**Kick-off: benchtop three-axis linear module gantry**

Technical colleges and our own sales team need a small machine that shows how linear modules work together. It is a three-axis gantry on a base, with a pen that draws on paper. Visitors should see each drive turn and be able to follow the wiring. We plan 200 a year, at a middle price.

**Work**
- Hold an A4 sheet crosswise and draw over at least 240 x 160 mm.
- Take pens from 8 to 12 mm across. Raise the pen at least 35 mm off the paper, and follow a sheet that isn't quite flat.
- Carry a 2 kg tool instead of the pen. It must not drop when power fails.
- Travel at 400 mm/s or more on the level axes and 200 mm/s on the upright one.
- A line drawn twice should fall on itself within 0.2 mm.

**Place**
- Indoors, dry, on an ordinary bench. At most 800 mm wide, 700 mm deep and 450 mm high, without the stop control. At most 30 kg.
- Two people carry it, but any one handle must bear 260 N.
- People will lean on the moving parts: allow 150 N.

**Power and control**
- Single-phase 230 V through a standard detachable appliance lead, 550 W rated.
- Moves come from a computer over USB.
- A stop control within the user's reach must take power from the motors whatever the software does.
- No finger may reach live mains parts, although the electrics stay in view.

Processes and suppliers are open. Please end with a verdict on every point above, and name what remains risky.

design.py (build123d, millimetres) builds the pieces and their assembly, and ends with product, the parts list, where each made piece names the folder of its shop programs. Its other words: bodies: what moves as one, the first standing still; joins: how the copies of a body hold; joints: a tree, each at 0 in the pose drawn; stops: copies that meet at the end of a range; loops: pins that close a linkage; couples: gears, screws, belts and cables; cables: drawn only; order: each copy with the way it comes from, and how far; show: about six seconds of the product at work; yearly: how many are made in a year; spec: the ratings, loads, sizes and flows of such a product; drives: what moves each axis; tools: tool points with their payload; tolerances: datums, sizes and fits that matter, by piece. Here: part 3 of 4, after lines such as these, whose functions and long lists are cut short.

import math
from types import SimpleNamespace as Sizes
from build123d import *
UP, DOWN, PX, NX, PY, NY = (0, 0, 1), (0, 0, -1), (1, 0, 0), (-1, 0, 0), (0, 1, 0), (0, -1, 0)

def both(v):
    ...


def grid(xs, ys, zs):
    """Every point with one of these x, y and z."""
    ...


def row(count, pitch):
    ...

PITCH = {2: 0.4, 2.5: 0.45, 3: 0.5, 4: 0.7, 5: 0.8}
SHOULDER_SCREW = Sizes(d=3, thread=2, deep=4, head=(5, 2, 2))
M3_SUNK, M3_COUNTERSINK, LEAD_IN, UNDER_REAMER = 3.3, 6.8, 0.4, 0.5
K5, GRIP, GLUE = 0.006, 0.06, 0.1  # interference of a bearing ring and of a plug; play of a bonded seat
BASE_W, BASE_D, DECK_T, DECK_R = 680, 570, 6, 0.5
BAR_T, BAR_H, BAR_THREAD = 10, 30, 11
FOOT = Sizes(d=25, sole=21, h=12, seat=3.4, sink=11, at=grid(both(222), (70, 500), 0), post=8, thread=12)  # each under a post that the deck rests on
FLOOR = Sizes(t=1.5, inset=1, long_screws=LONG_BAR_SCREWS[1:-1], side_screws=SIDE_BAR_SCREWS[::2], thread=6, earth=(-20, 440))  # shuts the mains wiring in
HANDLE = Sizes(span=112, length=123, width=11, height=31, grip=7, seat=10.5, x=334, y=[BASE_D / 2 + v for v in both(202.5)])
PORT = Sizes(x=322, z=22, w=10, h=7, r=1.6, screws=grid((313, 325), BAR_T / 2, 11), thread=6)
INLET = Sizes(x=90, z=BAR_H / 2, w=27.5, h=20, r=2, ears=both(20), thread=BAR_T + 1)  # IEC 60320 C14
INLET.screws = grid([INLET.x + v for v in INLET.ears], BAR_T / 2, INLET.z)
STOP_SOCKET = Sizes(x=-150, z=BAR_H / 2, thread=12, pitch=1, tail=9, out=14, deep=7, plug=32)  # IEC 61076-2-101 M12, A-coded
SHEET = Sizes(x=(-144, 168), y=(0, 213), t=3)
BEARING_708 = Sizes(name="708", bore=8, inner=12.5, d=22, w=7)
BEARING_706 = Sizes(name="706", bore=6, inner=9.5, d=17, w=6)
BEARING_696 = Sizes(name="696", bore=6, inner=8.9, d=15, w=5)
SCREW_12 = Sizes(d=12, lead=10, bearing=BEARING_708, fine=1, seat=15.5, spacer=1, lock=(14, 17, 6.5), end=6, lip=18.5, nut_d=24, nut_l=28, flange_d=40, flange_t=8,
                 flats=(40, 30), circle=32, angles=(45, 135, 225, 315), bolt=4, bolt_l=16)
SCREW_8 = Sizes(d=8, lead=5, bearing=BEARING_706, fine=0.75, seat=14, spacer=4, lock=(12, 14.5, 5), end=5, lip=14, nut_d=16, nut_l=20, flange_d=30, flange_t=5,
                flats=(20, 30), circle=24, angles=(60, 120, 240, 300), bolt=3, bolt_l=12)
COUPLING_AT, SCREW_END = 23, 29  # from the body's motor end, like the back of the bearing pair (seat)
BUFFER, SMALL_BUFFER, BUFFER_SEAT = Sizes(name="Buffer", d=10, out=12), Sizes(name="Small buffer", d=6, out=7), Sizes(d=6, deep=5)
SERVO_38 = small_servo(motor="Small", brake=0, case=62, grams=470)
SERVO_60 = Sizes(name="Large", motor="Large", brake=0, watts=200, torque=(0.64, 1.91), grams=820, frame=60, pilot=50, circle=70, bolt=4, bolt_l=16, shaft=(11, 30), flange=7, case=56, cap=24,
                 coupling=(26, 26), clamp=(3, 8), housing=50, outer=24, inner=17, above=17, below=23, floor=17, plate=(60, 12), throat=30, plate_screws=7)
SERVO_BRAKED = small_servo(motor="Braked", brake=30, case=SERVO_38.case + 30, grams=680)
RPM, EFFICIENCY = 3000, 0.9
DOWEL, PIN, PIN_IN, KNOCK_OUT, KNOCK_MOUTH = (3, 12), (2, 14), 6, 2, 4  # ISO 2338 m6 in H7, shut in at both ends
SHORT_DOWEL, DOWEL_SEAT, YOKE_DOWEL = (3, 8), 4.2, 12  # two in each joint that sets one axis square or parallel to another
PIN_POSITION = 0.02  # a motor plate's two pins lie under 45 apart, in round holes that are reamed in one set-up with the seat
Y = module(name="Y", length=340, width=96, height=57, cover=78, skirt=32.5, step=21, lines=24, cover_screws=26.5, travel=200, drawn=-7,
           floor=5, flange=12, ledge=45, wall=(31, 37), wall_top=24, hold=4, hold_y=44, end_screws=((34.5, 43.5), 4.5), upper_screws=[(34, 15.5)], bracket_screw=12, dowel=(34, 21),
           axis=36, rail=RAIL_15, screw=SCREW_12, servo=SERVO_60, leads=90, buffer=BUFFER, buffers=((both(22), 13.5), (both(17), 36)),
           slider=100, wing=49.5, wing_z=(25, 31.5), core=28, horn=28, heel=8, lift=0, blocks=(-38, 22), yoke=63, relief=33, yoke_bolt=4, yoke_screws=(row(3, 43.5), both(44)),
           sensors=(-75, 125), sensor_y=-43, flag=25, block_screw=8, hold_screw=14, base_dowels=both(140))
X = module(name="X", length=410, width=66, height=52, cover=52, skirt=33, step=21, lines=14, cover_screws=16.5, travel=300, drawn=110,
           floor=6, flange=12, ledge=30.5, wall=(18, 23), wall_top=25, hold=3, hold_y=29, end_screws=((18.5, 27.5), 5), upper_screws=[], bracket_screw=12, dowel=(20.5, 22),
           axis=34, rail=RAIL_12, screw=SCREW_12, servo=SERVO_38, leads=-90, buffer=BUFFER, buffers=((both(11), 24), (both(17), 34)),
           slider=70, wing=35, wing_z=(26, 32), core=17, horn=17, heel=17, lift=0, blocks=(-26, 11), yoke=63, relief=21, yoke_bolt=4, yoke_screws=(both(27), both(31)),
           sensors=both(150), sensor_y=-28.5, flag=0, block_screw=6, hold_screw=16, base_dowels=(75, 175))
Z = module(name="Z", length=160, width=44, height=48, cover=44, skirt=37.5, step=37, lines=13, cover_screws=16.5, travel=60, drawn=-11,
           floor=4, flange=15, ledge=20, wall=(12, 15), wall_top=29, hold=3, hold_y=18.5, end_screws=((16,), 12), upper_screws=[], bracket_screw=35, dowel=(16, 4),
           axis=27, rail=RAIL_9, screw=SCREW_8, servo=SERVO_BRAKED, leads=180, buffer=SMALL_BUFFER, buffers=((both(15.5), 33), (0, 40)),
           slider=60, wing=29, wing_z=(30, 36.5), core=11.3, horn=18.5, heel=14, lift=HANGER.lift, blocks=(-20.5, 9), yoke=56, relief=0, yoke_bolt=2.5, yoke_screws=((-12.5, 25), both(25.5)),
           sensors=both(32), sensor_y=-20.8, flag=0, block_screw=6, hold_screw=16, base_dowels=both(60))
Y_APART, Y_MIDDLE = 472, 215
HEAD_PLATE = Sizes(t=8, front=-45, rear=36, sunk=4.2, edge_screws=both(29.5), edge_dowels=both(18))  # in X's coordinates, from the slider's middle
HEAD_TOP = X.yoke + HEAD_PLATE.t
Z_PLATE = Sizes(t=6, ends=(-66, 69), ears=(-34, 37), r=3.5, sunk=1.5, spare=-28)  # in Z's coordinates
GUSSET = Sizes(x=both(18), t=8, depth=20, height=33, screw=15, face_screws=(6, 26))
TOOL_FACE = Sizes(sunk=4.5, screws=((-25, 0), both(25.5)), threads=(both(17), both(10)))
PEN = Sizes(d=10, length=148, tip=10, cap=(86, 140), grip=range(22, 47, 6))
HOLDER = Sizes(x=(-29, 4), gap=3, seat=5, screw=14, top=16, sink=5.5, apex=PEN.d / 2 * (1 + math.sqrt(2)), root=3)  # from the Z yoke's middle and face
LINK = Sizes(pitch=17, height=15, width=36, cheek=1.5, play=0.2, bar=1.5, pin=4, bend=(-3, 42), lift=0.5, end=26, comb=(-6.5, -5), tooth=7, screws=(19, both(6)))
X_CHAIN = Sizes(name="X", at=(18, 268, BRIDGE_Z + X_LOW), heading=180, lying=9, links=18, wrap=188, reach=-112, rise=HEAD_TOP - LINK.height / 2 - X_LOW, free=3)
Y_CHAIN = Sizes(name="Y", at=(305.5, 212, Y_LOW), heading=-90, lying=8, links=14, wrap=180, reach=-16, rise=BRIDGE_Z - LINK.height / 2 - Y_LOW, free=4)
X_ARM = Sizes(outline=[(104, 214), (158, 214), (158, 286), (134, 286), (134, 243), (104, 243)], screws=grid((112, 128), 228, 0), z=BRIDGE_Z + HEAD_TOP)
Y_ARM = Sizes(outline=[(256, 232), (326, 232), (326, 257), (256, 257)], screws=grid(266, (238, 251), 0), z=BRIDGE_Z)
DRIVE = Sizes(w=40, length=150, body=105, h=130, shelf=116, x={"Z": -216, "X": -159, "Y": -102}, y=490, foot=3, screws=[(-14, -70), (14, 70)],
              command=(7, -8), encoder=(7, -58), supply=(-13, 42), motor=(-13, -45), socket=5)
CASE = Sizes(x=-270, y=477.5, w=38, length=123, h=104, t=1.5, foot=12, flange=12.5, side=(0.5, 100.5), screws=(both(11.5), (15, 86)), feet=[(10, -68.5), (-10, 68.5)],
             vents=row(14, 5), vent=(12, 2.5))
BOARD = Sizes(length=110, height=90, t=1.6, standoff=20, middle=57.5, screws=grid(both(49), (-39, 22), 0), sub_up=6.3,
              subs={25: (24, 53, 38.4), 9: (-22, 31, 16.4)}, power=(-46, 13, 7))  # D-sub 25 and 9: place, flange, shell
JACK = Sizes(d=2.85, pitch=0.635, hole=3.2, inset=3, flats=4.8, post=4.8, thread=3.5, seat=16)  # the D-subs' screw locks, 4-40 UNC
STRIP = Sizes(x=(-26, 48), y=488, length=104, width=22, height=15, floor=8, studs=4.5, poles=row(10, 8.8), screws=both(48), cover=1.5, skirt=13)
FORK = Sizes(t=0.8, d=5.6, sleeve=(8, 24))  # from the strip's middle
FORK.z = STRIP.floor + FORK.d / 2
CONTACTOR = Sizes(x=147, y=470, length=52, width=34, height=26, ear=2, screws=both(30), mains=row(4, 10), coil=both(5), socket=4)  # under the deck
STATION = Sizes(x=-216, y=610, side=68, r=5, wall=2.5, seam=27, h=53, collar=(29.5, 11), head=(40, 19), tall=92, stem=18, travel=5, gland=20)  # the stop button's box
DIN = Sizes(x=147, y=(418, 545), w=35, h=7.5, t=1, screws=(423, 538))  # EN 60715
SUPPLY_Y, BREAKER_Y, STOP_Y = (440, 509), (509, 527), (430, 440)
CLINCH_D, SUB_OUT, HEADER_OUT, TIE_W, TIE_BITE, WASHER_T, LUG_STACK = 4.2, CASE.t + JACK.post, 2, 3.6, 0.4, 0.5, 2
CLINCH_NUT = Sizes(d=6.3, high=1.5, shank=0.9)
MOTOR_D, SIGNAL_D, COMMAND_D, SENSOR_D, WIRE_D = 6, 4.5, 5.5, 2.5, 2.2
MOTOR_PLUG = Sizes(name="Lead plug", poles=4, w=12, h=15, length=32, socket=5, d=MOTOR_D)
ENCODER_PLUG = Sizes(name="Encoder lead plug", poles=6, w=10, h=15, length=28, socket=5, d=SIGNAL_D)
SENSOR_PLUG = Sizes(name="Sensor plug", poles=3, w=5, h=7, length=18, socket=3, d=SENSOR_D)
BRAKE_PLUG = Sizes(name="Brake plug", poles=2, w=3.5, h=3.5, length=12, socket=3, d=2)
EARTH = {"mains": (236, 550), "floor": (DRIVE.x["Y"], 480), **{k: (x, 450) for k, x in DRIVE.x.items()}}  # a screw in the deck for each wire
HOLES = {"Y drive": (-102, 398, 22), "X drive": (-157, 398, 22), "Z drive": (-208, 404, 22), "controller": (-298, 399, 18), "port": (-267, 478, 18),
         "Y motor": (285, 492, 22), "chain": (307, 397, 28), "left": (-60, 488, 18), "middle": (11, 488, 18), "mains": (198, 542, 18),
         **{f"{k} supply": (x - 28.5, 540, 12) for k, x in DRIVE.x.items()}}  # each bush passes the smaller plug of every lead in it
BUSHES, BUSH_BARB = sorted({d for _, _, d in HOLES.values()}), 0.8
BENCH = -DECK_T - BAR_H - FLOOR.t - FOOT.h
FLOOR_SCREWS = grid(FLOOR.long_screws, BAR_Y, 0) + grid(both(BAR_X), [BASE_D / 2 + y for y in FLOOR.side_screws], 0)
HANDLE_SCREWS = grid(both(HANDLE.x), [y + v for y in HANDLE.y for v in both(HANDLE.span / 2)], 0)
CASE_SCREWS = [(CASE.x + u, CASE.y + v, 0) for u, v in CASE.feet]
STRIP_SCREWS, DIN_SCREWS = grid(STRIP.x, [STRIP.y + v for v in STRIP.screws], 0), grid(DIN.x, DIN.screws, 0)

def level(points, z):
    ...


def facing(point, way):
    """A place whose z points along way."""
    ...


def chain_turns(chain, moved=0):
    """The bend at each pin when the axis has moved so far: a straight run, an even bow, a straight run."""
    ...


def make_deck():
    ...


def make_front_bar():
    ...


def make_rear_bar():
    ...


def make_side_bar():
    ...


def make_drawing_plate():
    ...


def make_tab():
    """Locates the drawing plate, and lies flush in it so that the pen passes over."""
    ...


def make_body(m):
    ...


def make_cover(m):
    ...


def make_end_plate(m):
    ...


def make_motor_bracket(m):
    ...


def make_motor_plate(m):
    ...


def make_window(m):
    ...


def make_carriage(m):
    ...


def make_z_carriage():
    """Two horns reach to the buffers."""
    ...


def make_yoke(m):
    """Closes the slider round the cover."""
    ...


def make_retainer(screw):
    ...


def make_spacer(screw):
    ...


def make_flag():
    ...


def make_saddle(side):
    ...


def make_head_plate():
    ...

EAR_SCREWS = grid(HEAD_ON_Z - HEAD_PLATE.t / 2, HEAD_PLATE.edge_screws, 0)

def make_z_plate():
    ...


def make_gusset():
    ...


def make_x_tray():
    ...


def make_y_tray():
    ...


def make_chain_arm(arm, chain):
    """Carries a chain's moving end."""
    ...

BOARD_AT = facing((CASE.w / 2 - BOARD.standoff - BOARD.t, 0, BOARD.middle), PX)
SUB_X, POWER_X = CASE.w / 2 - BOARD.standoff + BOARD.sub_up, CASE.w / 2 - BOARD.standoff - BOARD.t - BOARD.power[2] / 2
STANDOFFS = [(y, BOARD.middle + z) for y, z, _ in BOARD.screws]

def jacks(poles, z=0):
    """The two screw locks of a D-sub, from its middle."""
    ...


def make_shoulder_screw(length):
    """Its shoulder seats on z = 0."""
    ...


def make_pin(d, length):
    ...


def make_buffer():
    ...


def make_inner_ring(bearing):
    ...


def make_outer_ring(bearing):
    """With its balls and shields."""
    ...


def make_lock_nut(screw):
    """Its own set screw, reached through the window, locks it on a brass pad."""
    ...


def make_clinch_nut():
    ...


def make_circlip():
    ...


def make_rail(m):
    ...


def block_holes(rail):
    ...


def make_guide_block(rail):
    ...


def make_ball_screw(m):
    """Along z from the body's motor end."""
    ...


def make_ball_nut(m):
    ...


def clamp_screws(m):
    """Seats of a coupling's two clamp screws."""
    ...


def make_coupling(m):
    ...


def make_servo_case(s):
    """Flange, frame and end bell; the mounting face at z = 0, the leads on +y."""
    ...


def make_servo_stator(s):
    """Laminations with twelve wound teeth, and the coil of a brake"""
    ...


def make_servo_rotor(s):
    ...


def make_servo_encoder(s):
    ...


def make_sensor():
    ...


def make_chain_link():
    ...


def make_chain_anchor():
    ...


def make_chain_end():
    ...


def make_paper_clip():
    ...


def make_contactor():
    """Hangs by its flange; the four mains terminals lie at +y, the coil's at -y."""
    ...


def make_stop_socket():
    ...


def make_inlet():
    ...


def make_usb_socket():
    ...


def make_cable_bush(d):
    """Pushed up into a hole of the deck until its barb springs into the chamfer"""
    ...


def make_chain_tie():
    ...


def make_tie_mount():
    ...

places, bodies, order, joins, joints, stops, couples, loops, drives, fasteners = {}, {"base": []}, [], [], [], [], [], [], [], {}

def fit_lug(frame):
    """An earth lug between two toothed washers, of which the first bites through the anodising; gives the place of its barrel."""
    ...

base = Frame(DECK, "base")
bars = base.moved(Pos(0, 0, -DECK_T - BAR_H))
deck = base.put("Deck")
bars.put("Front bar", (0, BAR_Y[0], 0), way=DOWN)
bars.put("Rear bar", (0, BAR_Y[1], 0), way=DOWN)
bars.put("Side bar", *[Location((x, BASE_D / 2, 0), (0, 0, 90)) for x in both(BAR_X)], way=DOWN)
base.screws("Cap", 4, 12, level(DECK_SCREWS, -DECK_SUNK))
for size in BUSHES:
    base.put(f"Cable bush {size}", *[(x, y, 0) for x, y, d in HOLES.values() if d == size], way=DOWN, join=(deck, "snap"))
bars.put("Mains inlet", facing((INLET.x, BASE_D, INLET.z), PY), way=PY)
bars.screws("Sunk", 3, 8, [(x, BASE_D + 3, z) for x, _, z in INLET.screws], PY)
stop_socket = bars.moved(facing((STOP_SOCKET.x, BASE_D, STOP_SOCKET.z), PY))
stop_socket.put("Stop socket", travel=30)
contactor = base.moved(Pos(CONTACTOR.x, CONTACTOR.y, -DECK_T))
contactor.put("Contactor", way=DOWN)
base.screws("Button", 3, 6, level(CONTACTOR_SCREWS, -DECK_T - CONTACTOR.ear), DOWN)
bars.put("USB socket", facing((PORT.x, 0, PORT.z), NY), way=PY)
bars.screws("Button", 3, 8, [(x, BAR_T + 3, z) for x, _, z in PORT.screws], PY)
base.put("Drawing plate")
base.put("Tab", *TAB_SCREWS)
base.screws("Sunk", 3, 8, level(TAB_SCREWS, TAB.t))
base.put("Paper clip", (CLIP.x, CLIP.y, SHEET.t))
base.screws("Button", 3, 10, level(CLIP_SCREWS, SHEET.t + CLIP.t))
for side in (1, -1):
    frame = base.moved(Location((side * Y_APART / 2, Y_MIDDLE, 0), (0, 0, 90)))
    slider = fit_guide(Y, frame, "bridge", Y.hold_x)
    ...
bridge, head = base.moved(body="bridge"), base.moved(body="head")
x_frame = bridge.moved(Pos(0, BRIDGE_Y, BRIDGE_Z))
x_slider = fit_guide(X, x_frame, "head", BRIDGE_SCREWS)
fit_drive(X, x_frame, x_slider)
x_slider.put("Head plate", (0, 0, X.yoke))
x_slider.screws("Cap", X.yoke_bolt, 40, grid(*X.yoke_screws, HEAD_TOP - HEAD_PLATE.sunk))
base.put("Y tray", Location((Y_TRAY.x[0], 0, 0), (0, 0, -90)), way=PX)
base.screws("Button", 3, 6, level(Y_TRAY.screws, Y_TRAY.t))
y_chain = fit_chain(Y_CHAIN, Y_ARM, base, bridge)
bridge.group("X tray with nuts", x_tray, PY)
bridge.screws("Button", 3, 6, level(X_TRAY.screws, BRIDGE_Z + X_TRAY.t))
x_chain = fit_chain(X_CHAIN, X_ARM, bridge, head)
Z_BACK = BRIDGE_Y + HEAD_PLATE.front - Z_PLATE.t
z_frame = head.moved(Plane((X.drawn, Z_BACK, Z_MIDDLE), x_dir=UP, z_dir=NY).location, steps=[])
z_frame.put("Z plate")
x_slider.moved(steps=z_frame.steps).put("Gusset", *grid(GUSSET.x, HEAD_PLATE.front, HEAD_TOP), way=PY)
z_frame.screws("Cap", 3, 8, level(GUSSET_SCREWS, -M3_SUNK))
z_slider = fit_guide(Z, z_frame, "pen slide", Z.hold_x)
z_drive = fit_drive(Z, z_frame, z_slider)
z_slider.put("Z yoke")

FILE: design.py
z_slider.screws("Cap", Z.yoke_bolt, 20, grid(*Z.yoke_screws, Z.yoke - TOOL_FACE.sunk))
x_slider.put("Dowel", *[facing(p, NY) for p in grid(HEAD_PLATE.edge_dowels, HEAD_PLATE.front + DOWEL[1] - Z_PLATE.t + 0.5, X.yoke + HEAD_PLATE.t / 2)], way=NY, travel=20)
head.group("Z unit", z_frame, NY, 200)
z_frame.moved(steps=order).screws("Cap", 4, 10, level(EAR_SCREWS, -Z_PLATE.sunk))
x_slider.screws("Cap", 3, 35, grid(GUSSET.x, HEAD_PLATE.front + GUSSET.screw, HEAD_TOP + GUSSET.height - M3_SUNK))
z_drive.tie("Motor tie", Location((0, 0, Z.motor_at + 10), (0, 0, Z.leads)), "Braked servo case-1")


def fit_case_side(frame, piece):
    """A side of the controller with its four clinch nuts."""
    side = frame.put(piece)
    for y, way in zip(both(CASE.length / 2 - 2 * CASE.t), (PY, NY)):
        frame.put("Clinch nut", *[facing(p, way) for p in grid(CASE.screws[0][1], y, CASE.screws[1])], way=way, travel=20, join=(side, "press"))
    return side


# The controller. Its nuts and standoffs are clinched: the sheet flows into an undercut of their shanks
case = base.moved(Pos(CASE.x, CASE.y), steps=[])
edge = BOARD.middle + BOARD.height / 2
sub_places = {poles: (SUB_X, y, edge) for poles, (y, _, _) in BOARD.subs.items()}
power_place = (POWER_X, BOARD.power[0], edge)
case_side = fit_case_side(case, "Controller side")
case.put("Standoff", *[facing((CASE.w / 2, y, z), NX) for y, z in STANDOFFS], way=PX, join=(case_side, "press"))
card = case.moved(steps=[])
board = card.put("Controller board", BOARD_AT)
for poles, spot in sub_places.items():
    card.put(f"D-sub {poles} socket", spot, way=PX, join=(board, "solder"))
header = card.put("Supply header", power_place, way=NX, join=(board, "solder"))
case.group("board with sockets", card, NX)
case.moved(BOARD_AT).screws("Button", 3, 6, BOARD.screws, DOWN)
case.put("Controller hood", travel=120)
lid = case.moved(Rot(0, 0, 180), steps=[])
fit_case_side(lid, "Controller cover")
case.group("cover with nuts", lid, NX)
for y, way in ((-CASE.length / 2, NY), (CASE.length / 2, PY)):
    case.screws("Button", 3, 5, grid(CASE.screws[0], y, CASE.screws[1]), way)
base.group("controller", case, UP, 150)
base.screws("Button", 4, 6, level(CASE_SCREWS, CASE.t))
case = case.moved(steps=order)
for poles, spot in sub_places.items():
    sub = case.moved(Pos(spot))
    sub.put("Jack post", *jacks(poles, CASE.t), travel=20)
    sub.put(f"D-sub {poles} plug", (0, 0, SUB_OUT))
    sub.put("Jack screw", *jacks(poles, SUB_OUT), travel=50)
case.put("Supply plug", power_place, join=(header, "press"))

# Drives, terminals and supply
for x in DRIVE.x.values():
    drive = base.moved(Pos(x, DRIVE.y))
    *_, front = drive.step([name for part in ("case", "heat sink", "front") for name in drive.place(f"Drive {part}")], travel=180)
    drive.screws("Cap", 4, 8, level(DRIVE.screws, DRIVE.foot))
    drive.put("Command plug", (*DRIVE.command, DRIVE.h), join=(front, "press"))
    drive.put("Encoder plug", (*DRIVE.encoder, DRIVE.h), join=(front, "press"))
    drive.put("Power plug", (*DRIVE.supply, DRIVE.shelf), join=(front, "press"))
    drive.put("Motor plug", (*DRIVE.motor, DRIVE.shelf), join=(front, "press"))
for x in STRIP.x:
    strip = base.moved(Pos(x, STRIP.y))
    strip.put("Terminal strip")
    for turn in (0, 180):
        strip.moved(Rot(0, 0, turn)).put("Fork terminal", *grid(0, STRIP.poles, 0), way=PX, travel=12)  # under the strip's own screws
    strip_cover = strip.put("Strip cover", (0, 0, STRIP.height))
    strip.put("Strip marker", (0, 0, STRIP.height), join=(strip_cover, "glue"))
base.screws("Button", 3, 20, level(STRIP_SCREWS, STRIP.height + STRIP.cover))
din = base.moved(Pos(DIN.x, 0))
din_rail = din.put("Mounting rail")
base.screws("Button", 4, 6, level(DIN_SCREWS, DIN.t))
for piece in ("Rail stop", "Power supply", "Breaker"):
    din.put(piece, way=PY, travel=150, join=(din_rail, "clamp"))  # supply and breaker hook on by sprung latches of their own
din.put("Rail stop", Location((0, STOP_Y[1] + BREAKER_Y[1], 0), (0, 0, 180)), way=PY, join=(din_rail, "clamp"))
base.put("Deck arrow", (DIN.x, 401, 0), Location((286, 445, 0), (0, 0, 90)), join=(deck, "glue"))  # to the contactor, and to the plugs under the Y module

# Earth joints, and the floor with its feet
lugs = {}
for name, (x, y) in EARTH.items():
    stud = base.moved(Pos(x, y) if name == "mains" else facing((x, y, -DECK_T), DOWN) * Rot(0, 0, 180 if name == "floor" else -90))
    lugs[name] = fit_lug(stud)
    stud.screws("Button", 4, 8 if name == "mains" else 6, [(0, 0, LUG_STACK)])
underside = bars.moved(Pos(0, 0, -FLOOR.t), steps=[])
underside.put("Floor")
underside.screws("Button", 4, 8, [(*FLOOR.earth, 0)], DOWN)
floor_lug = fit_lug(underside.moved(Pos(*FLOOR.earth, FLOOR.t)))
underside.put("Earth nut", (*FLOOR.earth, FLOOR.t + LUG_STACK))
underside.put("Foot post", *level(FOOT.at, FLOOR.t))
underside.put("Foot", *FOOT.at, way=DOWN)
underside.screws("Cap", 5, 12, level(FOOT.at, -FOOT.seat), DOWN)

# Handles and pen
base.put("Handle", *grid(both(HANDLE.x), HANDLE.y, 0))
base.screws("Cap", 5, 16, level(HANDLE_SCREWS, HANDLE.seat))
PEN_TIP = (X.drawn, Z_BACK - Z.yoke - PEN.d / 2, PEN.tip)
pen = base.moved(Location(PEN_TIP, (0, 0, -90)), "pen slide")
pen.step(pen.place("Pen") + pen.place("Pen sleeve"), PX)
holder = z_slider.moved(Pos(0, 0, Z.yoke), steps=order)
holder.put("Pen holder", join=("Pen-1", "clamp"))
springs = [{"copy": holder.put("Holder spring", (x, y, HOLDER.seat), travel=20), "from": [holder.body, holder.at((x, y, HOLDER.seat))], "to": [holder.body, holder.at((x, y, HOLDER.screw))]}
           for x, y, _ in grid(*TOOL_FACE.screws, 0)]
holder.put("Holder screw", *grid(*TOOL_FACE.screws, 0), travel=30)

# The stop button stands on the bench
stop_plug = stop_socket.moved(Pos(0, 0, STOP_SOCKET.out))
stop_plug.put("Stop plug", travel=20)
station = base.moved(Pos(STATION.x, STATION.y, BENCH))
_, stop_lid, stop_button = station.step(station.place("Stop box") + station.place("Stop lid") + station.moved(body="stop button").place("Stop button"))
joints.append({"name": "stop", "type": "slide", "on": station.body, "moves": "stop button", "at": station.at((0, 0, STATION.h)), "axis": station.way(DOWN),
               "range": [0, STATION.travel], "holds_by": [stop_lid, stop_button]})

# ---------------------------------------------------------------- cables

cables = []
UNDER = -20  # the harness lies in the hollow base


def on(frame, *points):
    """Points of a cable on one body; a fourth entry is its direction there."""
    return [(frame.body, frame.at(p[:3]), frame.way(p[3]) if len(p) > 3 else None) for p in points]


def cable(d, points, colour="black"):
    """Where no direction is given, the cable halves the angle between its neighbours."""
    spots = [Vector(p) for _, p, _ in points]
    legs = [(b - a).normalized() for a, b in zip(spots, spots[1:])]
    ways = [(a + b).normalized() for a, b in zip([legs[0], *legs], [*legs, legs[-1]])]
    cables.append({"d": d, "finish": f"{colour} rubber", "through": [[body, p, way or [round(v, 3) for v in w]] for (body, p, way), w in zip(points, ways)]})


def in_chain(frames, lane):
    return [p for frame in frames for p in on(frame, (0, lane, 0, PX))]


def backward(points):
    return [(body, p, way and [-v for v in way]) for body, p, way in reversed(points)]


def through(ties, x, y=0):
    """Down through cable ties, so far off their middle."""
    return [p for tie in ties for p in on(tie, (x, y, TIE_W, DOWN), (x, y, -TIE_W, DOWN))]


def down_to(hole, goal, off=(0, 0)):
    """Down a hole, so far off its middle, and away toward the goal."""
    start = Vector(*HOLES[hole][:2]) + Vector(off)
    way = (Vector(*goal[:2]) - start).normalized()
    return on(base, (start.X, start.Y, -2, DOWN), (*tuple(start + way * 18)[:2], UNDER, tuple(way)))


def under_deck(down, up, a=(0, 0), b=(0, 0)):
    """Down one hole and up another, off their middles by a and b."""
    return down_to(down, HOLES[up], a) + backward(down_to(up, HOLES[down], b))


def plugged(kind, extension, plug, lead):
    """A cable from a drive or the controller and a unit's own lead, which meet in a plug."""
    mouth = kind.length / 2
    cable(kind.d, extension + on(plug, (0, mouth, 0, NY), (0, mouth - kind.socket, 0, NY)))
    cable(kind.d, on(plug, (0, kind.socket - mouth, 0, NY), (0, -mouth, 0, NY)) + lead)
    return plug.put(kind.name)


def bared_cores(kind, plug):
    for x, y, z in grid(0, both(kind.length / 2), both(kind.h / 3)):
        cable(1.4, on(plug, (x, y, z, PY if y > 0 else NY), (x, 1.4 * y, z), (x, 1.8 * y, 0)), "red" if z > 0 else "yellow")


def from_pole(strip, side, pole):
    """Out of a fork terminal on the left (0) or right (1) strip, toward -x or +x."""
    return on(base, *[(STRIP.x[strip] + side * x, STRIP.y + STRIP.poles[pole], FORK.z, (side, 0, 0)) for x in (FORK.sleeve[0] + 0.5, FORK.sleeve[1])])


def pole_down(strip, side, pole, goal):
    """From a terminal down the hole beside it, and away toward the goal."""
    hole, along = "left" if (strip, side) == (0, -1) else "middle", STRIP.poles[pole]
    bow = on(base, (STRIP.x[strip] + side * (FORK.sleeve[1] + 8), STRIP.y + 0.6 * along, FORK.z + 1)) if abs(along) > 20 else []
    return from_pole(strip, side, pole) + bow + down_to(hole, goal, (-side * (1.5 + 2 * (pole % 2)), along / 7))


def outlets(m, frame):
    """Where the power lead and the encoder lead enter a servo, coming along its side."""
    s = m.servo
    motor = frame.moved(facing((m.half + m.motor_at, 0, m.axis), PX) * Rot(0, 0, m.leads))
    return on(motor, (7, s.frame / 2 + 3, s.case - 8, NX)), on(motor, (0, s.frame / 2 + 6, s.case + 15, NY))


def from_plug(drive, plug, along):
    """Out of a pole of a drive's power plug, through a white marker sleeve."""
    points = on(drive, *[(plug[0] + 2, plug[1] + along, DRIVE.shelf + z, UP) for z in (20, 34)])
    cable(3, points, "white")
    return points


def from_drive(axis):
    """The motor cable, with its bared cores, and the encoder cable, from their plugs to the deck, behind the X tray's last place."""
    drive = base.moved(Pos(DRIVE.x[axis], DRIVE.y))
    sheath, (x, y, _) = (14, -89, 120, DOWN), HOLES[f"{axis} drive"]
    ties = [drive.moved(Pos(9, -86, 70)), base.moved(Pos(x, y, 14))]
    for tie in ties:
        tie.tie("Bundle tie", Rot(90, 0, 0))
    for colour, y in zip(("red", "white", "black"), row(3, 6)):
        cable(1.8, from_plug(drive, DRIVE.motor, y - 9) + on(drive, (-4 + y / 3, -74, 168 + y / 3), sheath), colour)
    cable(1.8, on(drive, (2, -79, DRIVE.body + 5, NY), (-6, -84, 128), (2, -85, 150), sheath), "yellow")
    return (on(drive, sheath) + through(ties, -MOTOR_D / 2),
            on(drive, (*DRIVE.encoder, DRIVE.h + 29, UP), (13, -74, 175), (21, -89, 132, DOWN)) + through(ties, SIGNAL_D / 2))


def up_to_y_chain(hole, off, lane):
    """Under the deck to the hole behind the Y chain, and through this."""
    return under_deck(hole, "chain", off, (0.7 * lane, 3)) + in_chain(y_chain, lane)


y_frame = base.moved(Location((Y_APART / 2, Y_MIDDLE, 0), (0, 0, 90)))
(power, encoder), (power_in, encoder_in) = from_drive("Y"), outlets(Y, y_frame)
for kind, extension, lead, side in ((MOTOR_PLUG, power, on(base, (296, 488, 45), (284, 493, 64)) + power_in, -1), (ENCODER_PLUG, encoder, on(base, (288, 506, 24)) + encoder_in, 1)):
    spot = (215, 432 + 10 * side, UNDER)  # these plugs can be drawn up through the motor's hole
    plugged(kind, extension + down_to("Y drive", spot, (3 * side, 0)), base.moved(Pos(spot) * Rot(0, 0, 90) * Rot(0, 180, 0)),
            backward(down_to("Y motor", (262 - 12 * side, spot[1]), (0, 4 * side))) + lead)

(power, encoder), (power_in, encoder_in) = from_drive("X"), outlets(X, x_frame)
x_plug = bridge.moved(Location((306, 268, 99), (0, 0, 90)))
plugged(MOTOR_PLUG, power + up_to_y_chain("X drive", (-3, 0), 6.1) + on(bridge, (296, 288, 72), (266, 296, 90), (262, 274, 99)),
        x_plug, on(bridge, (336, 258, 94), (330, 242, 86), (316, 232, 88)) + power_in)
plugged(ENCODER_PLUG, encoder + up_to_y_chain("X drive", (3, 0), 12.1) + on(bridge, (318, 284, 64), (334, 300, 70)),
        bridge.moved(Pos(346, 268, 78)), on(bridge, (344, 243, 92)) + encoder_in)
bared_cores(MOTOR_PLUG, x_plug)

(power, encoder), (power_in, encoder_in) = from_drive("Z"), outlets(Z, z_frame)
pair = head.moved(Pos(138, 240, 156))
z_plug = pair.moved(Pos(-ENCODER_PLUG.w / 2, 0))
z_plugs = [plugged(MOTOR_PLUG, power + up_to_y_chain("Z drive", (-3, 0), -11.4) + on(bridge, (280, 274, 72, NX), (235, 275, 80)) + in_chain(x_chain, -8)
                   + on(head, (176, 272, 139), (168, 274, 151), (150, 272, 156)), pair.moved(Pos(MOTOR_PLUG.w / 2, 0)),
                   on(z_frame, (54, -34, -44), (84, -31, -10), (122, -26, 16), (147, -22.5, 21, PX), (204, -27, 17), (218, -23, 6)) + power_in),
           plugged(ENCODER_PLUG, encoder + up_to_y_chain("Z drive", (3, 0), -5.3) + on(bridge, (284, 280, 76, NX), (235, 268, 80)) + in_chain(x_chain, 0)
                   + on(head, (172, 264, 139), (162, 266, 149), (139, 268, 152)), z_plug,
                   on(z_frame, (60, -6, -36), (90, 8, -14), (122, 7, -2), (147, 0, 5, PX), (205, 3, -3), (230, 1, -6)) + encoder_in)]
pair.tie("Plug tie", Pos(0, 7), *z_plugs)
bared_cores(ENCODER_PLUG, z_plug)

# A ready-made loom of 9 x 0.14 mm2 leaves the controller and branches to a plug for each sensor and the brake; the branches are drawn along it the whole way
loom_tie = case.moved(Pos(-24, -77, 50))
loom_tie.tie("Bundle tie", Rot(90, 0, 0))
loom = on(case, (SUB_X, BOARD.subs[9][0], edge + SUB_OUT + 45, UP), (-4, -46, 173), (-17, -72, 125)) + through([loom_tie], -SIGNAL_D / 2 - 1)
to_bridge = loom + under_deck("controller", "chain", (0, 2), (0, 3)) + in_chain(y_chain, 0) + on(bridge, (300, 276, 78))
to_x = to_bridge + on(bridge, (288, 262, 84), (284, 225, 78, NY), (272, 178, 77), (236, 160, 77))
to_head = to_bridge + on(bridge, (270, 262, 84), (235, 259, 80)) + in_chain(x_chain, 8) + on(head, (174, 250, 140))
right_plug, left_plug = (x_frame.moved(Location(spot, (0, 0, -90))) for spot in ((188, -36.5, 13), (0, -36.5, 11)))
cable(SIGNAL_D, to_x + on(right_plug, (0, SENSOR_PLUG.length / 2, 0, NY)))
plugged(SENSOR_PLUG, to_x, right_plug, on(x_frame, (X.sensors[1] + 11, X.sensor_y - 2, X.flange + 1.5, NX)))
plugged(SENSOR_PLUG, to_x + on(x_frame, (188, -41, 9), (120, -34.5, 10, NX)), left_plug,
        on(x_frame, (-60, -34.5, 10, NX), (X.sensors[0] + 14, -37, 11, NX), (X.sensors[0], X.sensor_y - 5, X.flange + 1.5, PY)))
for k, s in enumerate(Z.sensors):
    plugged(SENSOR_PLUG, to_head, head.moved(Pos(162 + 7 * k, 208, 152)), on(head, (146, 165, 182 + 3 * k))
            + on(z_frame, (70, -28 - 3 * k, Z.flange + 2), (s + 22, -29 - k, Z.flange + 2, NX), (s, Z.sensor_y - 5, Z.flange + 1.5, PY)))
plugged(BRAKE_PLUG, to_head + on(head, (160, 222, 149), (128, 212, 147)), head.moved(Pos(118, 194, 148)),
        on(z_frame, (62, -8, -13, PX), (109, -8, -3), (150, -8, -1), (190, -5, 3), (213, -4, 5, PX)))  # up behind the Z motor to its outlet
for k, s in enumerate(Y.sensors):
    spot = (250, 372 + 10 * k, UNDER)
    plugged(SENSOR_PLUG, loom + down_to("controller", spot, (0, 2)), base.moved(Pos(spot) * Rot(0, 0, 90) * Rot(0, 180, 0)), backward(down_to("chain", spot, (-6, 3 * k - 7)))
            + on(y_frame, (160, -49, 13 + 3 * k, NX), (s + 24, -49, 13 + 3 * k, NX), (s + 11, -46, Y.flange + 1.5, NX)))

# Command cables arch from the drives through one tie to the controller; each drive's mains comes up beside it
ARCHES = {"Z": ([(-213, 482, 199)], [(-264, 490, 198)]),
          "X": ([(-154, 482, 195), (-185, 483, 206)], [(-270, 496, 192)]),
          "Y": ([(-101, 482, 188), (-126, 482, 201), (-182, 490, 206)], [(-285, 492, 197), (-296, 494, 173), (-278, 500, 164)])}
arch_tie = base.moved(Pos(-238, 488, 210))
arch_tie.tie("Arch tie", Rot(0, 0, 90) * Rot(0, 180, 0))
for k, (axis, x) in enumerate(DRIVE.x.items()):
    drive, (rising, falling) = base.moved(Pos(x, DRIVE.y)), ARCHES[axis]
    cable(COMMAND_D, on(drive, (*DRIVE.command, DRIVE.h + 41, UP)) + on(base, *rising) + on(arch_tie, (0, (k - 1) * COMMAND_D, 0, NX)) + on(base, *falling)
          + on(case, (SUB_X, BOARD.subs[25][0], edge + SUB_OUT + 45, DOWN)))
    for pole in (0, 1):
        hole, inlet = f"{axis} supply", from_plug(drive, DRIVE.supply, 6 + 6 * pole)
        cable(WIRE_D, pole_down(1, -1, 2 + k + 3 * pole, HOLES[hole]) + backward(down_to(hole, HOLES["middle"], (0, 3 * pole - 1.5)))
              + on(drive, (-26, 48 + 3 * pole, 126, UP), (-19, 49 + 4 * pole, 158)) + backward(inlet))
        jumper = on(drive, (DRIVE.supply[0] + 5, DRIVE.supply[1] + 6 * pole - 3, 166 - 3 * pole, NY))  # feeds the drive's control supply
        cable(WIRE_D, inlet + jumper + backward(from_plug(drive, DRIVE.supply, 6 * pole - 12)))

# Right strip, from the front: L, four poles of switched L, four of switched N, N. Left strip: four poles of 24 V, the contactor's coil, five of 0 V
for strip, side, links in ((1, 1, (1, 2, 3, 5, 6, 7)), (0, 1, (0, 1, 2, 5, 6, 7, 8)), (0, -1, (2, 5, 7, 8))):
    for a in links:
        bow = on(base, (STRIP.x[strip] + side * (FORK.sleeve[1] + 8), STRIP.y + sum(STRIP.poles[a:a + 2]) / 2, FORK.z, PY))
        cable(WIRE_D, from_pole(strip, side, a) + bow + backward(from_pole(strip, side, a + 1)))

# Mains and 24 V
INLET_Z, SUPPLY_MID = INLET.z - BAR_H - DECK_T, sum(SUPPLY_Y) / 2

for pole, side in enumerate(both(1)):
    y = sum(BREAKER_Y) / 2 + 4.5 * side
    cable(2.5, on(base, (INLET.x + 7 * side, BASE_D - 24, INLET_Z + 2, NY), (130, 526 + 3 * side, UNDER), (180, 542 + 2 * side, UNDER, PX), (197, 542 + 2 * side, -3, UP), (200, y + 6, 26), (DIN.x + 43, y, 34, NX)))
    cable(2.5, from_pole(1, 1, 9 * pole) + on(base, (DIN.x - 43, y, 34, PX)))
    cable(WIRE_D, from_pole(1, 1, 9 * pole) + on(base, (DIN.x - 43, SUPPLY_MID + 14 + 3 * side, 26, PX)))
    cable(WIRE_D, pole_down(0, 1, 3 + 3 * pole, HOLES["mains"]) + backward(down_to("mains", HOLES["middle"], (2 * side, -5)))
          + on(base, (198 + 2 * side, 528, 12), (199, 498 + 2 * side, 20), (DIN.x + 43, SUPPLY_MID + 14 + 3 * side, 26, NX)))
for k, (pole, x) in enumerate(zip((0, 1, 8, 9), CONTACTOR.mains)):
    y, z = CONTACTOR.width / 2, -CONTACTOR.height / 2
    cable(2.5, pole_down(1, -1, pole, (CONTACTOR.x, STRIP.y + 10 * k)) + on(contactor, (x - 10, y + 9 + 3 * k, z, PX), (x, y, z, NY), (x, y - CONTACTOR.socket, z, NY)))

# The stop: one contact feeds the contactor's coil, the other the controller's run rail
for k, x in enumerate(CONTACTOR.coil):
    y, z = -CONTACTOR.width / 2, -CONTACTOR.height / 2
    cable(WIRE_D, pole_down(0, 1, 5 - k, (CONTACTOR.x, 420 - 10 * k)) + on(contactor, (x - 30, y - 7 - 3 * k, z - 8, PX), (x, y, z, PY), (x, y + CONTACTOR.socket, z, PY)))
stop_leads = [on(stop_socket, (x, y, -STOP_SOCKET.tail, DOWN), (x, y, -25, DOWN)) for x, y, _ in grid(both(2), both(2), 0)]
for pole, lead in zip((0, 1, 4), stop_leads[1:]):
    cable(WIRE_D, pole_down(0, -1, pole, (STOP_SOCKET.x, 520 + 3 * pole)) + backward(lead))
feeds = [pole_down(0, -1, 2, HOLES["controller"]), pole_down(0, -1, 6, HOLES["controller"]), stop_leads[0] + on(base, (-182, 470, UNDER))]
for k, feed in enumerate(feeds):
    cable(WIRE_D, feed + backward(down_to("controller", HOLES["left"], (2.4 * k - 1, -2.5))) + backward(through([loom_tie], 1 + 2 * (k % 2), 1.5 * (k - 1)))
          + on(case, (-17 + 2 * k, -70, 120), (-11, -58, 138 + 3 * k), (POWER_X, BOARD.power[0] + 3.81 * (k - 1), edge + 12, DOWN)))
cord = BENCH + SIGNAL_D / 2
cable(SIGNAL_D, on(stop_plug, (0, 0, STOP_SOCKET.plug - 5, UP), (0, 0, STOP_SOCKET.plug, UP))
      + on(base, (-134, 632, -32, PX), (-112, 602, cord), (-70, 576, cord, PX), (290, 576, cord, PX), (305, 590, cord, PY), (290, 604, cord, NX), (220, 584, cord, NX),
           (-60, 584, cord, NX), (-135, STATION.y - 4, cord))
      + on(station, *[(STATION.side / 2 + x, 0, STATION.seam / 2, NX) for x in (STATION.gland, -STATION.wall)], (STATION.collar[0] / 2, 0, STATION.seam - 6, NX)))

# Earth and the computer's lead
cable(2.5, on(base, (INLET.x, BASE_D - 24, INLET_Z - 2, NY), (130, 518, UNDER - 4), (186, 545, UNDER - 4, PX), (202, 546, -3, UP), (209, 549, 7)) + on(lugs["mains"], (0, 0, 0, PX)), "green")
cable(2.5, on(lugs["floor"], (0, 0, 0, NX)) + on(base, (10, 455, -26, NY), (10, 330, -26), (-70, 330, -26), (-70, 410, -26, PY)) + on(floor_lug, (0, 0, 0, PX)), "green")  # slack to lay the floor aside
for axis, x in DRIVE.x.items():
    u, v, _ = HOLES[f"{axis} drive"]
    cable(2.5, on(lugs[axis], (0, 0, 0, NX)) + on(base, (u, v + 16, -15), (u, v + 5, -3, UP), (x + 2, DRIVE.y - 80, 25, UP), (x + 2, DRIVE.y - 79, 47, UP)), "green")
cable(3.5, on(bars, (PORT.x, BAR_T + 14, PORT.z, PY)) + on(base, (300, 80, UNDER, (-0.7, 0.7, 0)), (-250, 466, UNDER, (-0.8, 0.6, 0)), (*HOLES["port"][:2], -3, UP)) + on(case, (3, 0, 17, UP)))

# The floor shuts the base once the cables are laid
base.group("floor", underside, DOWN)
bars.screws("Button", 3, 6, level(FLOOR_SCREWS, -FLOOR.t), DOWN)



def stroke(start, end, speed=160, step=6):
    """A straight move of X and Y in short steps, with both chains rolling."""
    count = math.ceil(max(abs(b - a) for a, b in zip(start, end)) / step)
    for k in range(1, count + 1):
        move = {}
        for chain, a, b in zip((X_CHAIN, Y_CHAIN), start, end):
            if a != b:
                move[chain.name] = a + (b - a) * k / count
                turns = zip(chain_turns(chain, move[chain.name]), chain_turns(chain))
                move |= {f"{chain.name} chain {i + 1}": round(now - drawn, 4) for i, (now, drawn) in enumerate(turns) if i not in (chain.free, chain.links - 1)}
        yield {"move": move, "seconds": round(math.dist(start, end) / count / speed, 3), "steady": True}


CORNERS = [(-20, -48), (-200, -48), (-200, 54), (-20, 54), (-20, -48)]
PEN_UP, PEN_DOWN, PEN_FLOAT = 30, SHEET.t - PEN.tip, 3  # the nut goes on past the touch, so that the pen follows the paper
show = [{"move": {"Z": PEN_UP}, "seconds": 0.4}, *stroke((0, 0), CORNERS[0]), {"move": {"Z": PEN_DOWN}, "seconds": 0.5},
        {"move": {"Z": PEN_DOWN - PEN_FLOAT, "pen lift": PEN_FLOAT}, "seconds": 0.1},
        *[s for a, b in zip(CORNERS, CORNERS[1:]) for s in stroke(a, b)],
        {"move": {"Z": PEN_DOWN, "pen lift": 0}, "seconds": 0.1},
        {"move": {"Z": PEN_UP}, "seconds": 0.5}, *stroke(CORNERS[0], (0, 0)), {"move": {"Z": 0}, "seconds": 0.4}]


# ---------------------------------------------------------------- list of pieces

def made(name, material="aluminium 6061-T6", finish="anodised aluminium"):
    return {name: {"folder": name.lower().replace(" ", "_"), "material": material, "finish": finish}}


def bought(name, sold_as, material, finish, grams, **more):
    return {name: {"bought": sold_as, "material": material, "finish": finish, "grams": round(grams, 1), **more}}


def thread(d, start, way, length, male=False, pitch=None):
    return {"male": male, "d": d, "pitch": pitch or PITCH[d], "from": list(start), "to": [p + w * length for p, w in zip(start, way)]}


pieces = dict(fasteners)
for name in ("Deck", "Front bar", "Rear bar", "Side bar", "Left saddle", "Right saddle", "Head plate", "Z plate", "Gusset", "Small motor plate", "Large motor plate"):
    pieces |= made(name)
for name in ("Drawing plate", "Small window", "Large window"):
    pieces |= made(name, "acrylic", "clear")
for name in ("X tray", "Y tray", "X chain arm", "Y chain arm", "Flag", "Tab"):
    pieces |= made(name, "stainless steel 304", "stainless steel")
for name in ("Controller hood", "Controller side", "Controller cover"):
    pieces |= made(name, "steel DC01", "black paint")
pieces |= made("Controller board", "FR4", "green") | made("Pen holder", "PC", "clear") | made("Floor", "aluminium 5052-H32", "aluminium")
pieces |= made("Holder spring", "spring steel", "bright steel")
for m in (Y, X, Z):
    rail, screw = m.rail, m.screw
    for part in ("body", "cover"):
        pieces |= made(f"{m.name} {part}", "aluminium 6063-T6")
    for part in ("end plate", "motor bracket", "carriage", "yoke"):
        pieces |= made(f"{m.name} {part}")
    sold = f"profile rail and carriage miniature {rail.w}, standard, {m.length - 2} long, {rail.kn} kN"
    pieces |= bought(f"{m.name} rail", sold, "bearing steel", "ground steel", rail.kg_m * m.length)
    pieces |= bought(f"{m.name} guide block", sold, "bearing steel", "ground steel", rail.grams, threads=[thread(3, p, DOWN, rail.deep) for p in block_holes(rail)])
    sold = f"ball screw and nut {screw.d} x {screw.lead}, thread {m.length} long, ends machined"
    pieces |= bought(f"{m.name} ball screw", sold, "bearing steel", "bright steel", 0.0058 * screw.d ** 2 * m.length,
                     threads=[thread(screw.bearing.bore, (0, 0, screw.seat - 0.8), UP, COUPLING_AT - screw.seat + 0.5, True, screw.fine)])
    pieces |= bought(f"{m.name} ball nut", sold, "bearing steel", "grey steel", 120 if screw is SCREW_12 else 40)
    pieces |= bought(f"{m.name} coupling", f"clamping disc coupling {m.servo.coupling[0]} x {m.servo.coupling[1]}, bores {screw.end} and {m.servo.shaft[0]}", "aluminium", "aluminium",
                     32 if m is Y else 14, threads=[thread(m.servo.clamp[0], (x, -0.4, z), NY, m.servo.clamp[1] - 1) for x, _, z in clamp_screws(m)])
for screw in (SCREW_12, SCREW_8):
    b = screw.bearing
    pieces |= made(f"Retainer {b.name}", "structural steel S355", "blackened steel") | made(f"Spacer {b.name}", "steel C45", "blackened steel")
    pieces |= bought(f"Lock nut M{b.bore}", f"bearing lock nut RN{b.bore}, M{b.bore} x {screw.fine}, with set screw and brass pad", "steel", "blackened steel", 7 if screw is SCREW_12 else 4,
                     threads=[thread(b.bore, (0, 0, 0), UP, screw.lock[2], pitch=screw.fine)])
    for ring, share in (("inner", 0.3), ("outer", 0.7)):
        pieces |= bought(f"Bearing {b.name} {ring} ring", f"angular contact ball bearing {b.name}A, {b.bore} x {b.d} x {b.w}, of a matched pair DF", "bearing steel", "bright steel", share * (12 if b.d == 22 else 6))
for s in (SERVO_38, SERVO_BRAKED, SERVO_60):
    sold = f"AC servo motor {s.frame} mm, {s.watts} W, 200 V, {RPM} rpm, {s.torque[0]} N m, with optical encoder" + (" and 24 V spring-applied brake 0.29 N m" if s.brake else "")
    for part, material, finish, share in (("case", "aluminium", "aluminium", 0.28), ("stator", "steel", "copper", 0.42), ("rotor", "steel", "bright steel", 0.22), ("encoder", "PBT-GF30", "black plastic", 0.08)):
        pieces |= bought(f"{s.motor} servo {part}", sold, material, finish, share * s.grams)
SERVO_DRIVE = "AC servo drive, A frame 40 x 150 x 130, 230 V, to 200 W, pulse input"
STOP_STATION = "emergency stop station 68 x 68, 40 mm latching head, 2 NC, 240 V 3 A, with cable gland"
for entry in (
        ("Drive case", SERVO_DRIVE, "PC-ABS V0", "#1c1d20 plastic", 480),
        ("Drive heat sink", SERVO_DRIVE, "aluminium", "aluminium", 200),
        ("Drive front", SERVO_DRIVE, "PC-ABS V0", "#c4c4c0 plastic", 120),
        ("Command plug", "50-pole half-pitch plug with hood", "ABS", "black plastic", 30),
        ("Encoder plug", "6-pole encoder plug", "PBT-GF30", "#6c7074 plastic", 10),
        ("Power plug", "5-pole coded spring terminal plug, 300 V 10 A", "PA6", "black plastic", 12),
        ("Motor plug", "6-pole coded spring terminal plug, 300 V 10 A", "PA6", "black plastic", 14),
        *[(kind.name, f"keyed {kind.poles}-pole wire-to-wire plug and socket, {rating}", "PA6", finish, grams) for kind, rating, finish, grams in (
            (MOTOR_PLUG, "600 V 9 A", "#ecebe2 plastic", 7), (ENCODER_PLUG, "50 V 3 A", "#ecebe2 plastic", 7), (SENSOR_PLUG, "50 V 3 A", "black plastic", 1), (BRAKE_PLUG, "50 V 1 A", "black plastic", 0.2))],
        ("Contactor", "flange-mounted miniature contactor, 2 NO, 230 V 25 A, coil 24 V DC 2 W with suppressor", "PA6-GF30 V0", "black plastic", 90),
        ("Stop box", STOP_STATION, "ABS", "grey plastic", 78),
        ("Stop lid", STOP_STATION, "ABS", "yellow plastic", 54),
        ("Stop button", STOP_STATION, "PA6", "red plastic", 14),
        ("D-sub 25 socket", "D-sub 25 right-angle socket", "PBT-GF30", "zinc steel", 14),
        ("D-sub 9 socket", "D-sub 9 right-angle socket", "PBT-GF30", "zinc steel", 7),
        ("D-sub 25 plug", "D-sub 25 plug with hood", "ABS", "black plastic", 30),
        ("D-sub 9 plug", "D-sub 9 plug with hood", "ABS", "black plastic", 18),
        ("Supply header", "3-pole right-angle header, 3.81 pitch, 8 A", "PA6", "#3fae82 plastic", 1),
        ("Supply plug", "3-pole screw terminal plug, 3.81 pitch, 8 A", "PA6", "#3fae82 plastic", 3),
        ("Terminal strip", "barrier terminal strip, 10 poles, 600 V 15 A", "PC V0", "black plastic", 60),
        ("Strip cover", "finger-safe screw-on cover for a barrier strip of 10 poles", "PC V0", "clear", 7),
        ("Strip marker", "self-adhesive marker tape, 8 wide", "PVC", "white plastic", 0.4),
        ("Deck arrow", "self-adhesive arrow label 40 x 12, printed with the hidden part's name", "PVC", "white plastic", 0.1),
        ("Fork terminal", "insulated crimp fork terminal M3, 2.5 mm2, with marker sleeve, 600 V", "PVC", "white plastic", 0.9),
        ("Mounting rail", "top-hat rail EN 60715 35 x 7.5", "steel", "zinc steel", 42),
        ("Rail stop", "end clamp for 35 mm rail", "steel", "zinc steel", 20),
        ("Power supply", "clip-on rail power supply 230 V to 24 V 3.8 A", "PC-ABS V0", "#4b525b plastic", 270),
        ("Breaker", "clip-on circuit breaker, two protected poles in one module, 230 V C6", "PA6-GF30 V0", "white plastic", 110),
        ("Mains inlet", "IEC appliance inlet C14, 10 A, screwed, 4.8 mm tabs", "pa6", "black plastic", 12),
        ("USB socket", "mini USB panel socket with screw flange and lead", "PVC", "dark grey plastic", 6),
        ("Earth lug", "earth ring terminal 1.5 mm2, M4", "copper", "tin", 1),
        ("Sensor", "slotted optical sensor 24 V, NPN, with lead", "PBT-GF30", "black plastic", 4),
        ("Chain link", "cable chain link 12 x 30, pitch 17", "PA6-GF30", "black plastic", 3.5),
        ("Chain anchor", "fixed bracket for cable chain 12 x 30", "PA6-GF30", "black plastic", 5),
        ("Handle", "bow handle, 112 centres, for M5", "PA6-GF30", "black plastic", 22),
        ("Buffer", "polyurethane buffer 10 x 12 with stem 6 x 5, 90 Shore A", "TPU", "black plastic", 1.3),
        ("Small buffer", "polyurethane buffer pin 6 x 12, 90 Shore A", "TPU", "black plastic", 0.4),
        ("Foot", f"rubber foot {FOOT.d} x {FOOT.h}, screw hole M5, 14 kg", "rubber", "black rubber", 6),
        ("Paper clip", "sprung wire clipboard clip 90", "steel", "nickel", 24),
        ("Pen", "ballpoint pen 10 x 148", "ABS", "white plastic", 8),
        ("Pen sleeve", "ballpoint pen 10 x 148", "ABS", "#1272c8 plastic", 3),
        ("Tie mount", "screw-on cable tie mount, M3", "PA6", "black plastic", 0.5),
        ("White tie mount", "screw-on cable tie mount, M3, natural", "PA6", "white plastic", 0.5),
        ("Toothed washer", "toothed lock washer DIN 6797 A 4.3", "spring steel", "zinc steel", 0.1),
        *[(f"Cable bush {d}", f"rubber grommet bush for a hole of {d}, {DECK_T} long", "rubber", "black rubber", d / 20) for d in BUSHES],
        ("Chain tie", "cable tie 3.6 x 100, nylon", "PA6", "black plastic", 0.5),
        ("Bundle tie", "cable tie 3.6 x 80, nylon", "PA6", "black plastic", 0.3),
        ("Arch tie", "cable tie 3.6 x 120, nylon", "PA6", "black plastic", 0.4),
        ("Plug tie", "cable tie 3.6 x 140, nylon", "PA6", "black plastic", 0.6),
        ("Motor tie", "cable tie 3.6 x 200, nylon", "PA6", "black plastic", 1)):
    pieces |= bought(*entry)
pieces |= bought("Chain end", "moving bracket for cable chain 12 x 30, with M3 inserts", "PA6-GF30", "black plastic", 7,
                 threads=[thread(3, p, UP, 4.5) for p in grid(*LINK.screws, -LINK.height / 2)])
for name, length in (("Hanger screw", Z.lift + Z.screw.flange_t), ("Holder screw", HOLDER.screw)):
    s = SHOULDER_SCREW
    pieces |= bought(name, f"shoulder screw {s.d} x {length}, M{s.thread}, 12.9", "alloy steel 12.9", "blackened steel", 0.4 + 0.055 * length, threads=[thread(s.thread, (0, 0, 0), DOWN, s.deep, True)])
pieces |= bought("Foot post", f"brass pillar {BAR_H} long, {FOOT.post} across flats, M5 in both ends", "brass", "brass", 11,
                 threads=[thread(5, (0, 0, 0), UP, FOOT.thread), thread(5, (0, 0, BAR_H), DOWN, FOOT.thread)])
pieces |= bought("Hardened clinch nut", "self-clinching nut SP-M3-1, hardened, for stainless sheet", "hardened stainless steel A286", "stainless steel", 0.3,
                 threads=[thread(3, (0, 0, -CLINCH_NUT.shank), UP, CLINCH_NUT.shank + CLINCH_NUT.high)])
pieces |= bought("Jack post", "D-sub screw lock post, 4-40 UNC, 4.8 high", "brass", "nickel", 0.8,
                 threads=[thread(JACK.d, (0, 0, 0), DOWN, CASE.t + JACK.thread, True, JACK.pitch), thread(JACK.d, (0, 0, JACK.post), DOWN, JACK.thread + 0.6, False, JACK.pitch)])
pieces |= bought("Jack screw", "D-sub thumb screw, 4-40 UNC", "steel", "black plastic", 1.5, threads=[thread(JACK.d, (0, 0, 1), DOWN, JACK.thread + 1, True, JACK.pitch)])
for poles in BOARD.subs:
    pieces[f"D-sub {poles} socket"]["threads"] = [thread(JACK.d, p, DOWN, JACK.thread + 1, pitch=JACK.pitch) for p in jacks(poles)]
s = STOP_SOCKET
pieces |= bought("Stop socket", "M12 panel socket with leads, 4 poles, 60 V 4 A", "brass", "nickel", 16,
                 threads=[thread(s.thread, (0, 0, 0), DOWN, s.tail, True, s.pitch), thread(s.thread, (0, 0, s.out), DOWN, s.deep + 1.5, False, s.pitch)])
pieces |= bought("Stop plug", "M12 plug moulded on 1 m of cord, 4 poles, 60 V 4 A", "PA6", "black plastic", 14, threads=[thread(s.thread, (0, 0, 0), DOWN, s.deep, True, s.pitch)])
pieces |= bought("Circlip", "shaft circlip DIN 471 6 x 0.7, groove 5.7 x 0.8", "spring steel", "blackened spring steel", 0.14, flexible=True)
pieces |= {"Bearing 696 inner ring": {"bought": "BEARING 696"}, "Bearing 696 outer ring": {"bought": "BEARING 696"}, "Short dowel": {"bought": "ISO2338 3x8"},
           "Dowel": {"bought": "ISO2338 3x12"}, "Pin": {"bought": "ISO2338 2x14"}, "Standoff": {"bought": f"STANDOFF M3x{BOARD.standoff}"},
           "Clinch nut": {"bought": "CLINCH M3"}, "Earth nut": {"bought": "ISO4032 M4"}}


def pin_holes(points):
    return {"general": "ISO 2768-mK", "features": [{"at": list(p), "d": PIN[0], "size": "H7", "position": PIN_POSITION} for p in points]}


tolerances = {}
for m in (Y, X, Z):
    tolerances[f"{m.name} motor bracket"] = pin_holes(grid(m.servo.housing - PIN_IN / 2, both(m.cheek), m.axis))
    tolerances[f"{m.servo.name} motor plate"] = pin_holes(grid(both(m.cheek), 0, PIN_IN / 2))


def copies(name, piece):
    return [place * piece for place in places[name]]


if __name__ == "__main__":
    assembly = Compound(children=[
        *copies("Deck", make_deck()),  # Deck
        *copies("Front bar", make_front_bar()),  # Front bar
        *copies("Rear bar", make_rear_bar()),  # Rear bar
        *copies("Side bar", make_side_bar()),  # Side bar
        *copies("Cable bush 12", make_cable_bush(12)),  # Cable bush 12
        *copies("Cable bush 18", make_cable_bush(18)),  # Cable bush 18
        *copies("Cable bush 22", make_cable_bush(22)),  # Cable bush 22
        *copies("Cable bush 28", make_cable_bush(28)),  # Cable bush 28
        *copies("Mains inlet", make_inlet()),  # Mains inlet
        *copies("Stop socket", make_stop_socket()),  # Stop socket
        *copies("Contactor", make_contactor()),  # Contactor
        *copies("USB socket", make_usb_socket()),  # USB socket
        *copies("Drawing plate", make_drawing_plate()),  # Drawing plate
        *copies("Tab", make_tab()),  # Tab
        *copies("Paper clip", make_paper_clip()),  # Paper clip
        *copies("Short dowel", make_pin(*SHORT_DOWEL)),  # Short dowel
        *copies("Y body", make_body(Y)),  # Y body
        *copies("Dowel", make_pin(*DOWEL)),  # Dowel
        *copies("Y rail", make_rail(Y)),  # Y rail
        *copies("Y guide block", make_guide_block(Y.rail)),  # Y guide block
        *copies("Sensor", make_sensor()),  # Sensor
        *copies("Y carriage", make_carriage(Y)),  # Y carriage
        *copies("Flag", make_flag()),  # Flag
        *copies("Y ball screw", make_ball_screw(Y)),  # Y ball screw
        *copies("Y ball nut", make_ball_nut(Y)),  # Y ball nut
        *copies("Y motor bracket", make_motor_bracket(Y)),  # Y motor bracket
        *copies("Buffer", make_buffer()),  # Buffer
        *copies("Bearing 708 inner ring", make_inner_ring(BEARING_708)),  # Bearing 708 inner ring
        *copies("Bearing 708 outer ring", make_outer_ring(BEARING_708)),  # Bearing 708 outer ring
        *copies("Retainer 708", make_retainer(SCREW_12)),  # Retainer 708
        *copies("Spacer 708", make_spacer(SCREW_12)),  # Spacer 708
        *copies("Lock nut M8", make_lock_nut(SCREW_12)),  # Lock nut M8
        *copies("Bearing 696 inner ring", make_inner_ring(BEARING_696)),  # Bearing 696 inner ring
        *copies("Bearing 696 outer ring", make_outer_ring(BEARING_696)),  # Bearing 696 outer ring
        *copies("Circlip", make_circlip()),  # Circlip
        *copies("Y end plate", make_end_plate(Y)),  # Y end plate
        *copies("Y coupling", make_coupling(Y)),  # Y coupling
        *copies("Pin", make_pin(*PIN)),  # Pin
        *copies("Large motor plate", make_motor_plate(Y)),  # Large motor plate
        *copies("Large servo case", make_servo_case(SERVO_60)),  # Large servo case
        *copies("Large servo stator", make_servo_stator(SERVO_60)),  # Large servo stator
        *copies("Large servo encoder", make_servo_encoder(SERVO_60)),  # Large servo encoder
        *copies("Large servo rotor", make_servo_rotor(SERVO_60)),  # Large servo rotor
        *copies("Large window", make_window(Y)),  # Large window
        *copies("Y cover", make_cover(Y)),  # Y cover
        *copies("Y yoke", make_yoke(Y)),  # Y yoke
        *copies("Right saddle", make_saddle(1)),  # Right saddle
        *copies("Left saddle", make_saddle(-1)),  # Left saddle
        *copies("X body", make_body(X)),  # X body
        *copies("X rail", make_rail(X)),  # X rail
        *copies("X guide block", make_guide_block(X.rail)),  # X guide block
        *copies("X carriage", make_carriage(X)),  # X carriage
        *copies("X ball screw", make_ball_screw(X)),  # X ball screw
        *copies("X ball nut", make_ball_nut(X)),  # X ball nut
        *copies("X motor bracket", make_motor_bracket(X)),  # X motor bracket
        *copies("X end plate", make_end_plate(X)),  # X end plate
        *copies("X coupling", make_coupling(X)),  # X coupling
        *copies("Small motor plate", make_motor_plate(X)),  # Small motor plate
        *copies("Small servo case", make_servo_case(SERVO_38)),  # Small servo case
        *copies("Small servo stator", make_servo_stator(SERVO_38)),  # Small servo stator
        *copies("Small servo encoder", make_servo_encoder(SERVO_38)),  # Small servo encoder
        *copies("Small servo rotor", make_servo_rotor(SERVO_38)),  # Small servo rotor
        *copies("Small window", make_window(X)),  # Small window
        *copies("Tie mount", make_tie_mount()),  # Tie mount
        *copies("X cover", make_cover(X)),  # X cover
        *copies("X yoke", make_yoke(X)),  # X yoke
        *copies("Head plate", make_head_plate()),  # Head plate
        *copies("Y tray", make_y_tray()),  # Y tray
        *copies("Chain anchor", make_chain_anchor()),  # Chain anchor
        *copies("Chain link", make_chain_link()),  # Chain link
        *copies("Chain end", make_chain_end()),  # Chain end
        *copies("Y chain arm", make_chain_arm(Y_ARM, Y_CHAIN)),  # Y chain arm
        *copies("Chain tie", make_chain_tie()),  # Chain tie
        *copies("X tray", make_x_tray()),  # X tray
        *copies("Hardened clinch nut", make_clinch_nut()),  # Hardened clinch nut
        *copies("Clinch nut", make_clinch_nut()),  # Clinch nut
        *copies("X chain arm", make_chain_arm(X_ARM, X_CHAIN)),  # X chain arm
        *copies("Z plate", make_z_plate()),  # Z plate
        *copies("Gusset", make_gusset()),  # Gusset
        *copies("Z body", make_body(Z)),  # Z body
        *copies("Z rail", make_rail(Z)),  # Z rail
        *copies("Z guide block", make_guide_block(Z.rail)),  # Z guide block
        *copies("Z carriage", make_z_carriage()),  # Z carriage
        *copies("Z ball screw", make_ball_screw(Z)),  # Z ball screw
        *copies("Z ball nut", make_ball_nut(Z)),  # Z ball nut
        *copies("Hanger screw", make_shoulder_screw(Z.lift + Z.screw.flange_t)),  # Hanger screw
        *copies("Z motor bracket", make_motor_bracket(Z)),  # Z motor bracket
        *copies("Small buffer", make_pin(SMALL_BUFFER.d - GLUE, SMALL_BUFFER.out + BUFFER_SEAT.deep)),  # Small buffer
        *copies("Bearing 706 inner ring", make_inner_ring(BEARING_706)),  # Bearing 706 inner ring
        *copies("Bearing 706 outer ring", make_outer_ring(BEARING_706)),  # Bearing 706 outer ring
        *copies("Retainer 706", make_retainer(SCREW_8)),  # Retainer 706
        *copies("Spacer 706", make_spacer(SCREW_8)),  # Spacer 706
        *copies("Lock nut M6", make_lock_nut(SCREW_8)),  # Lock nut M6
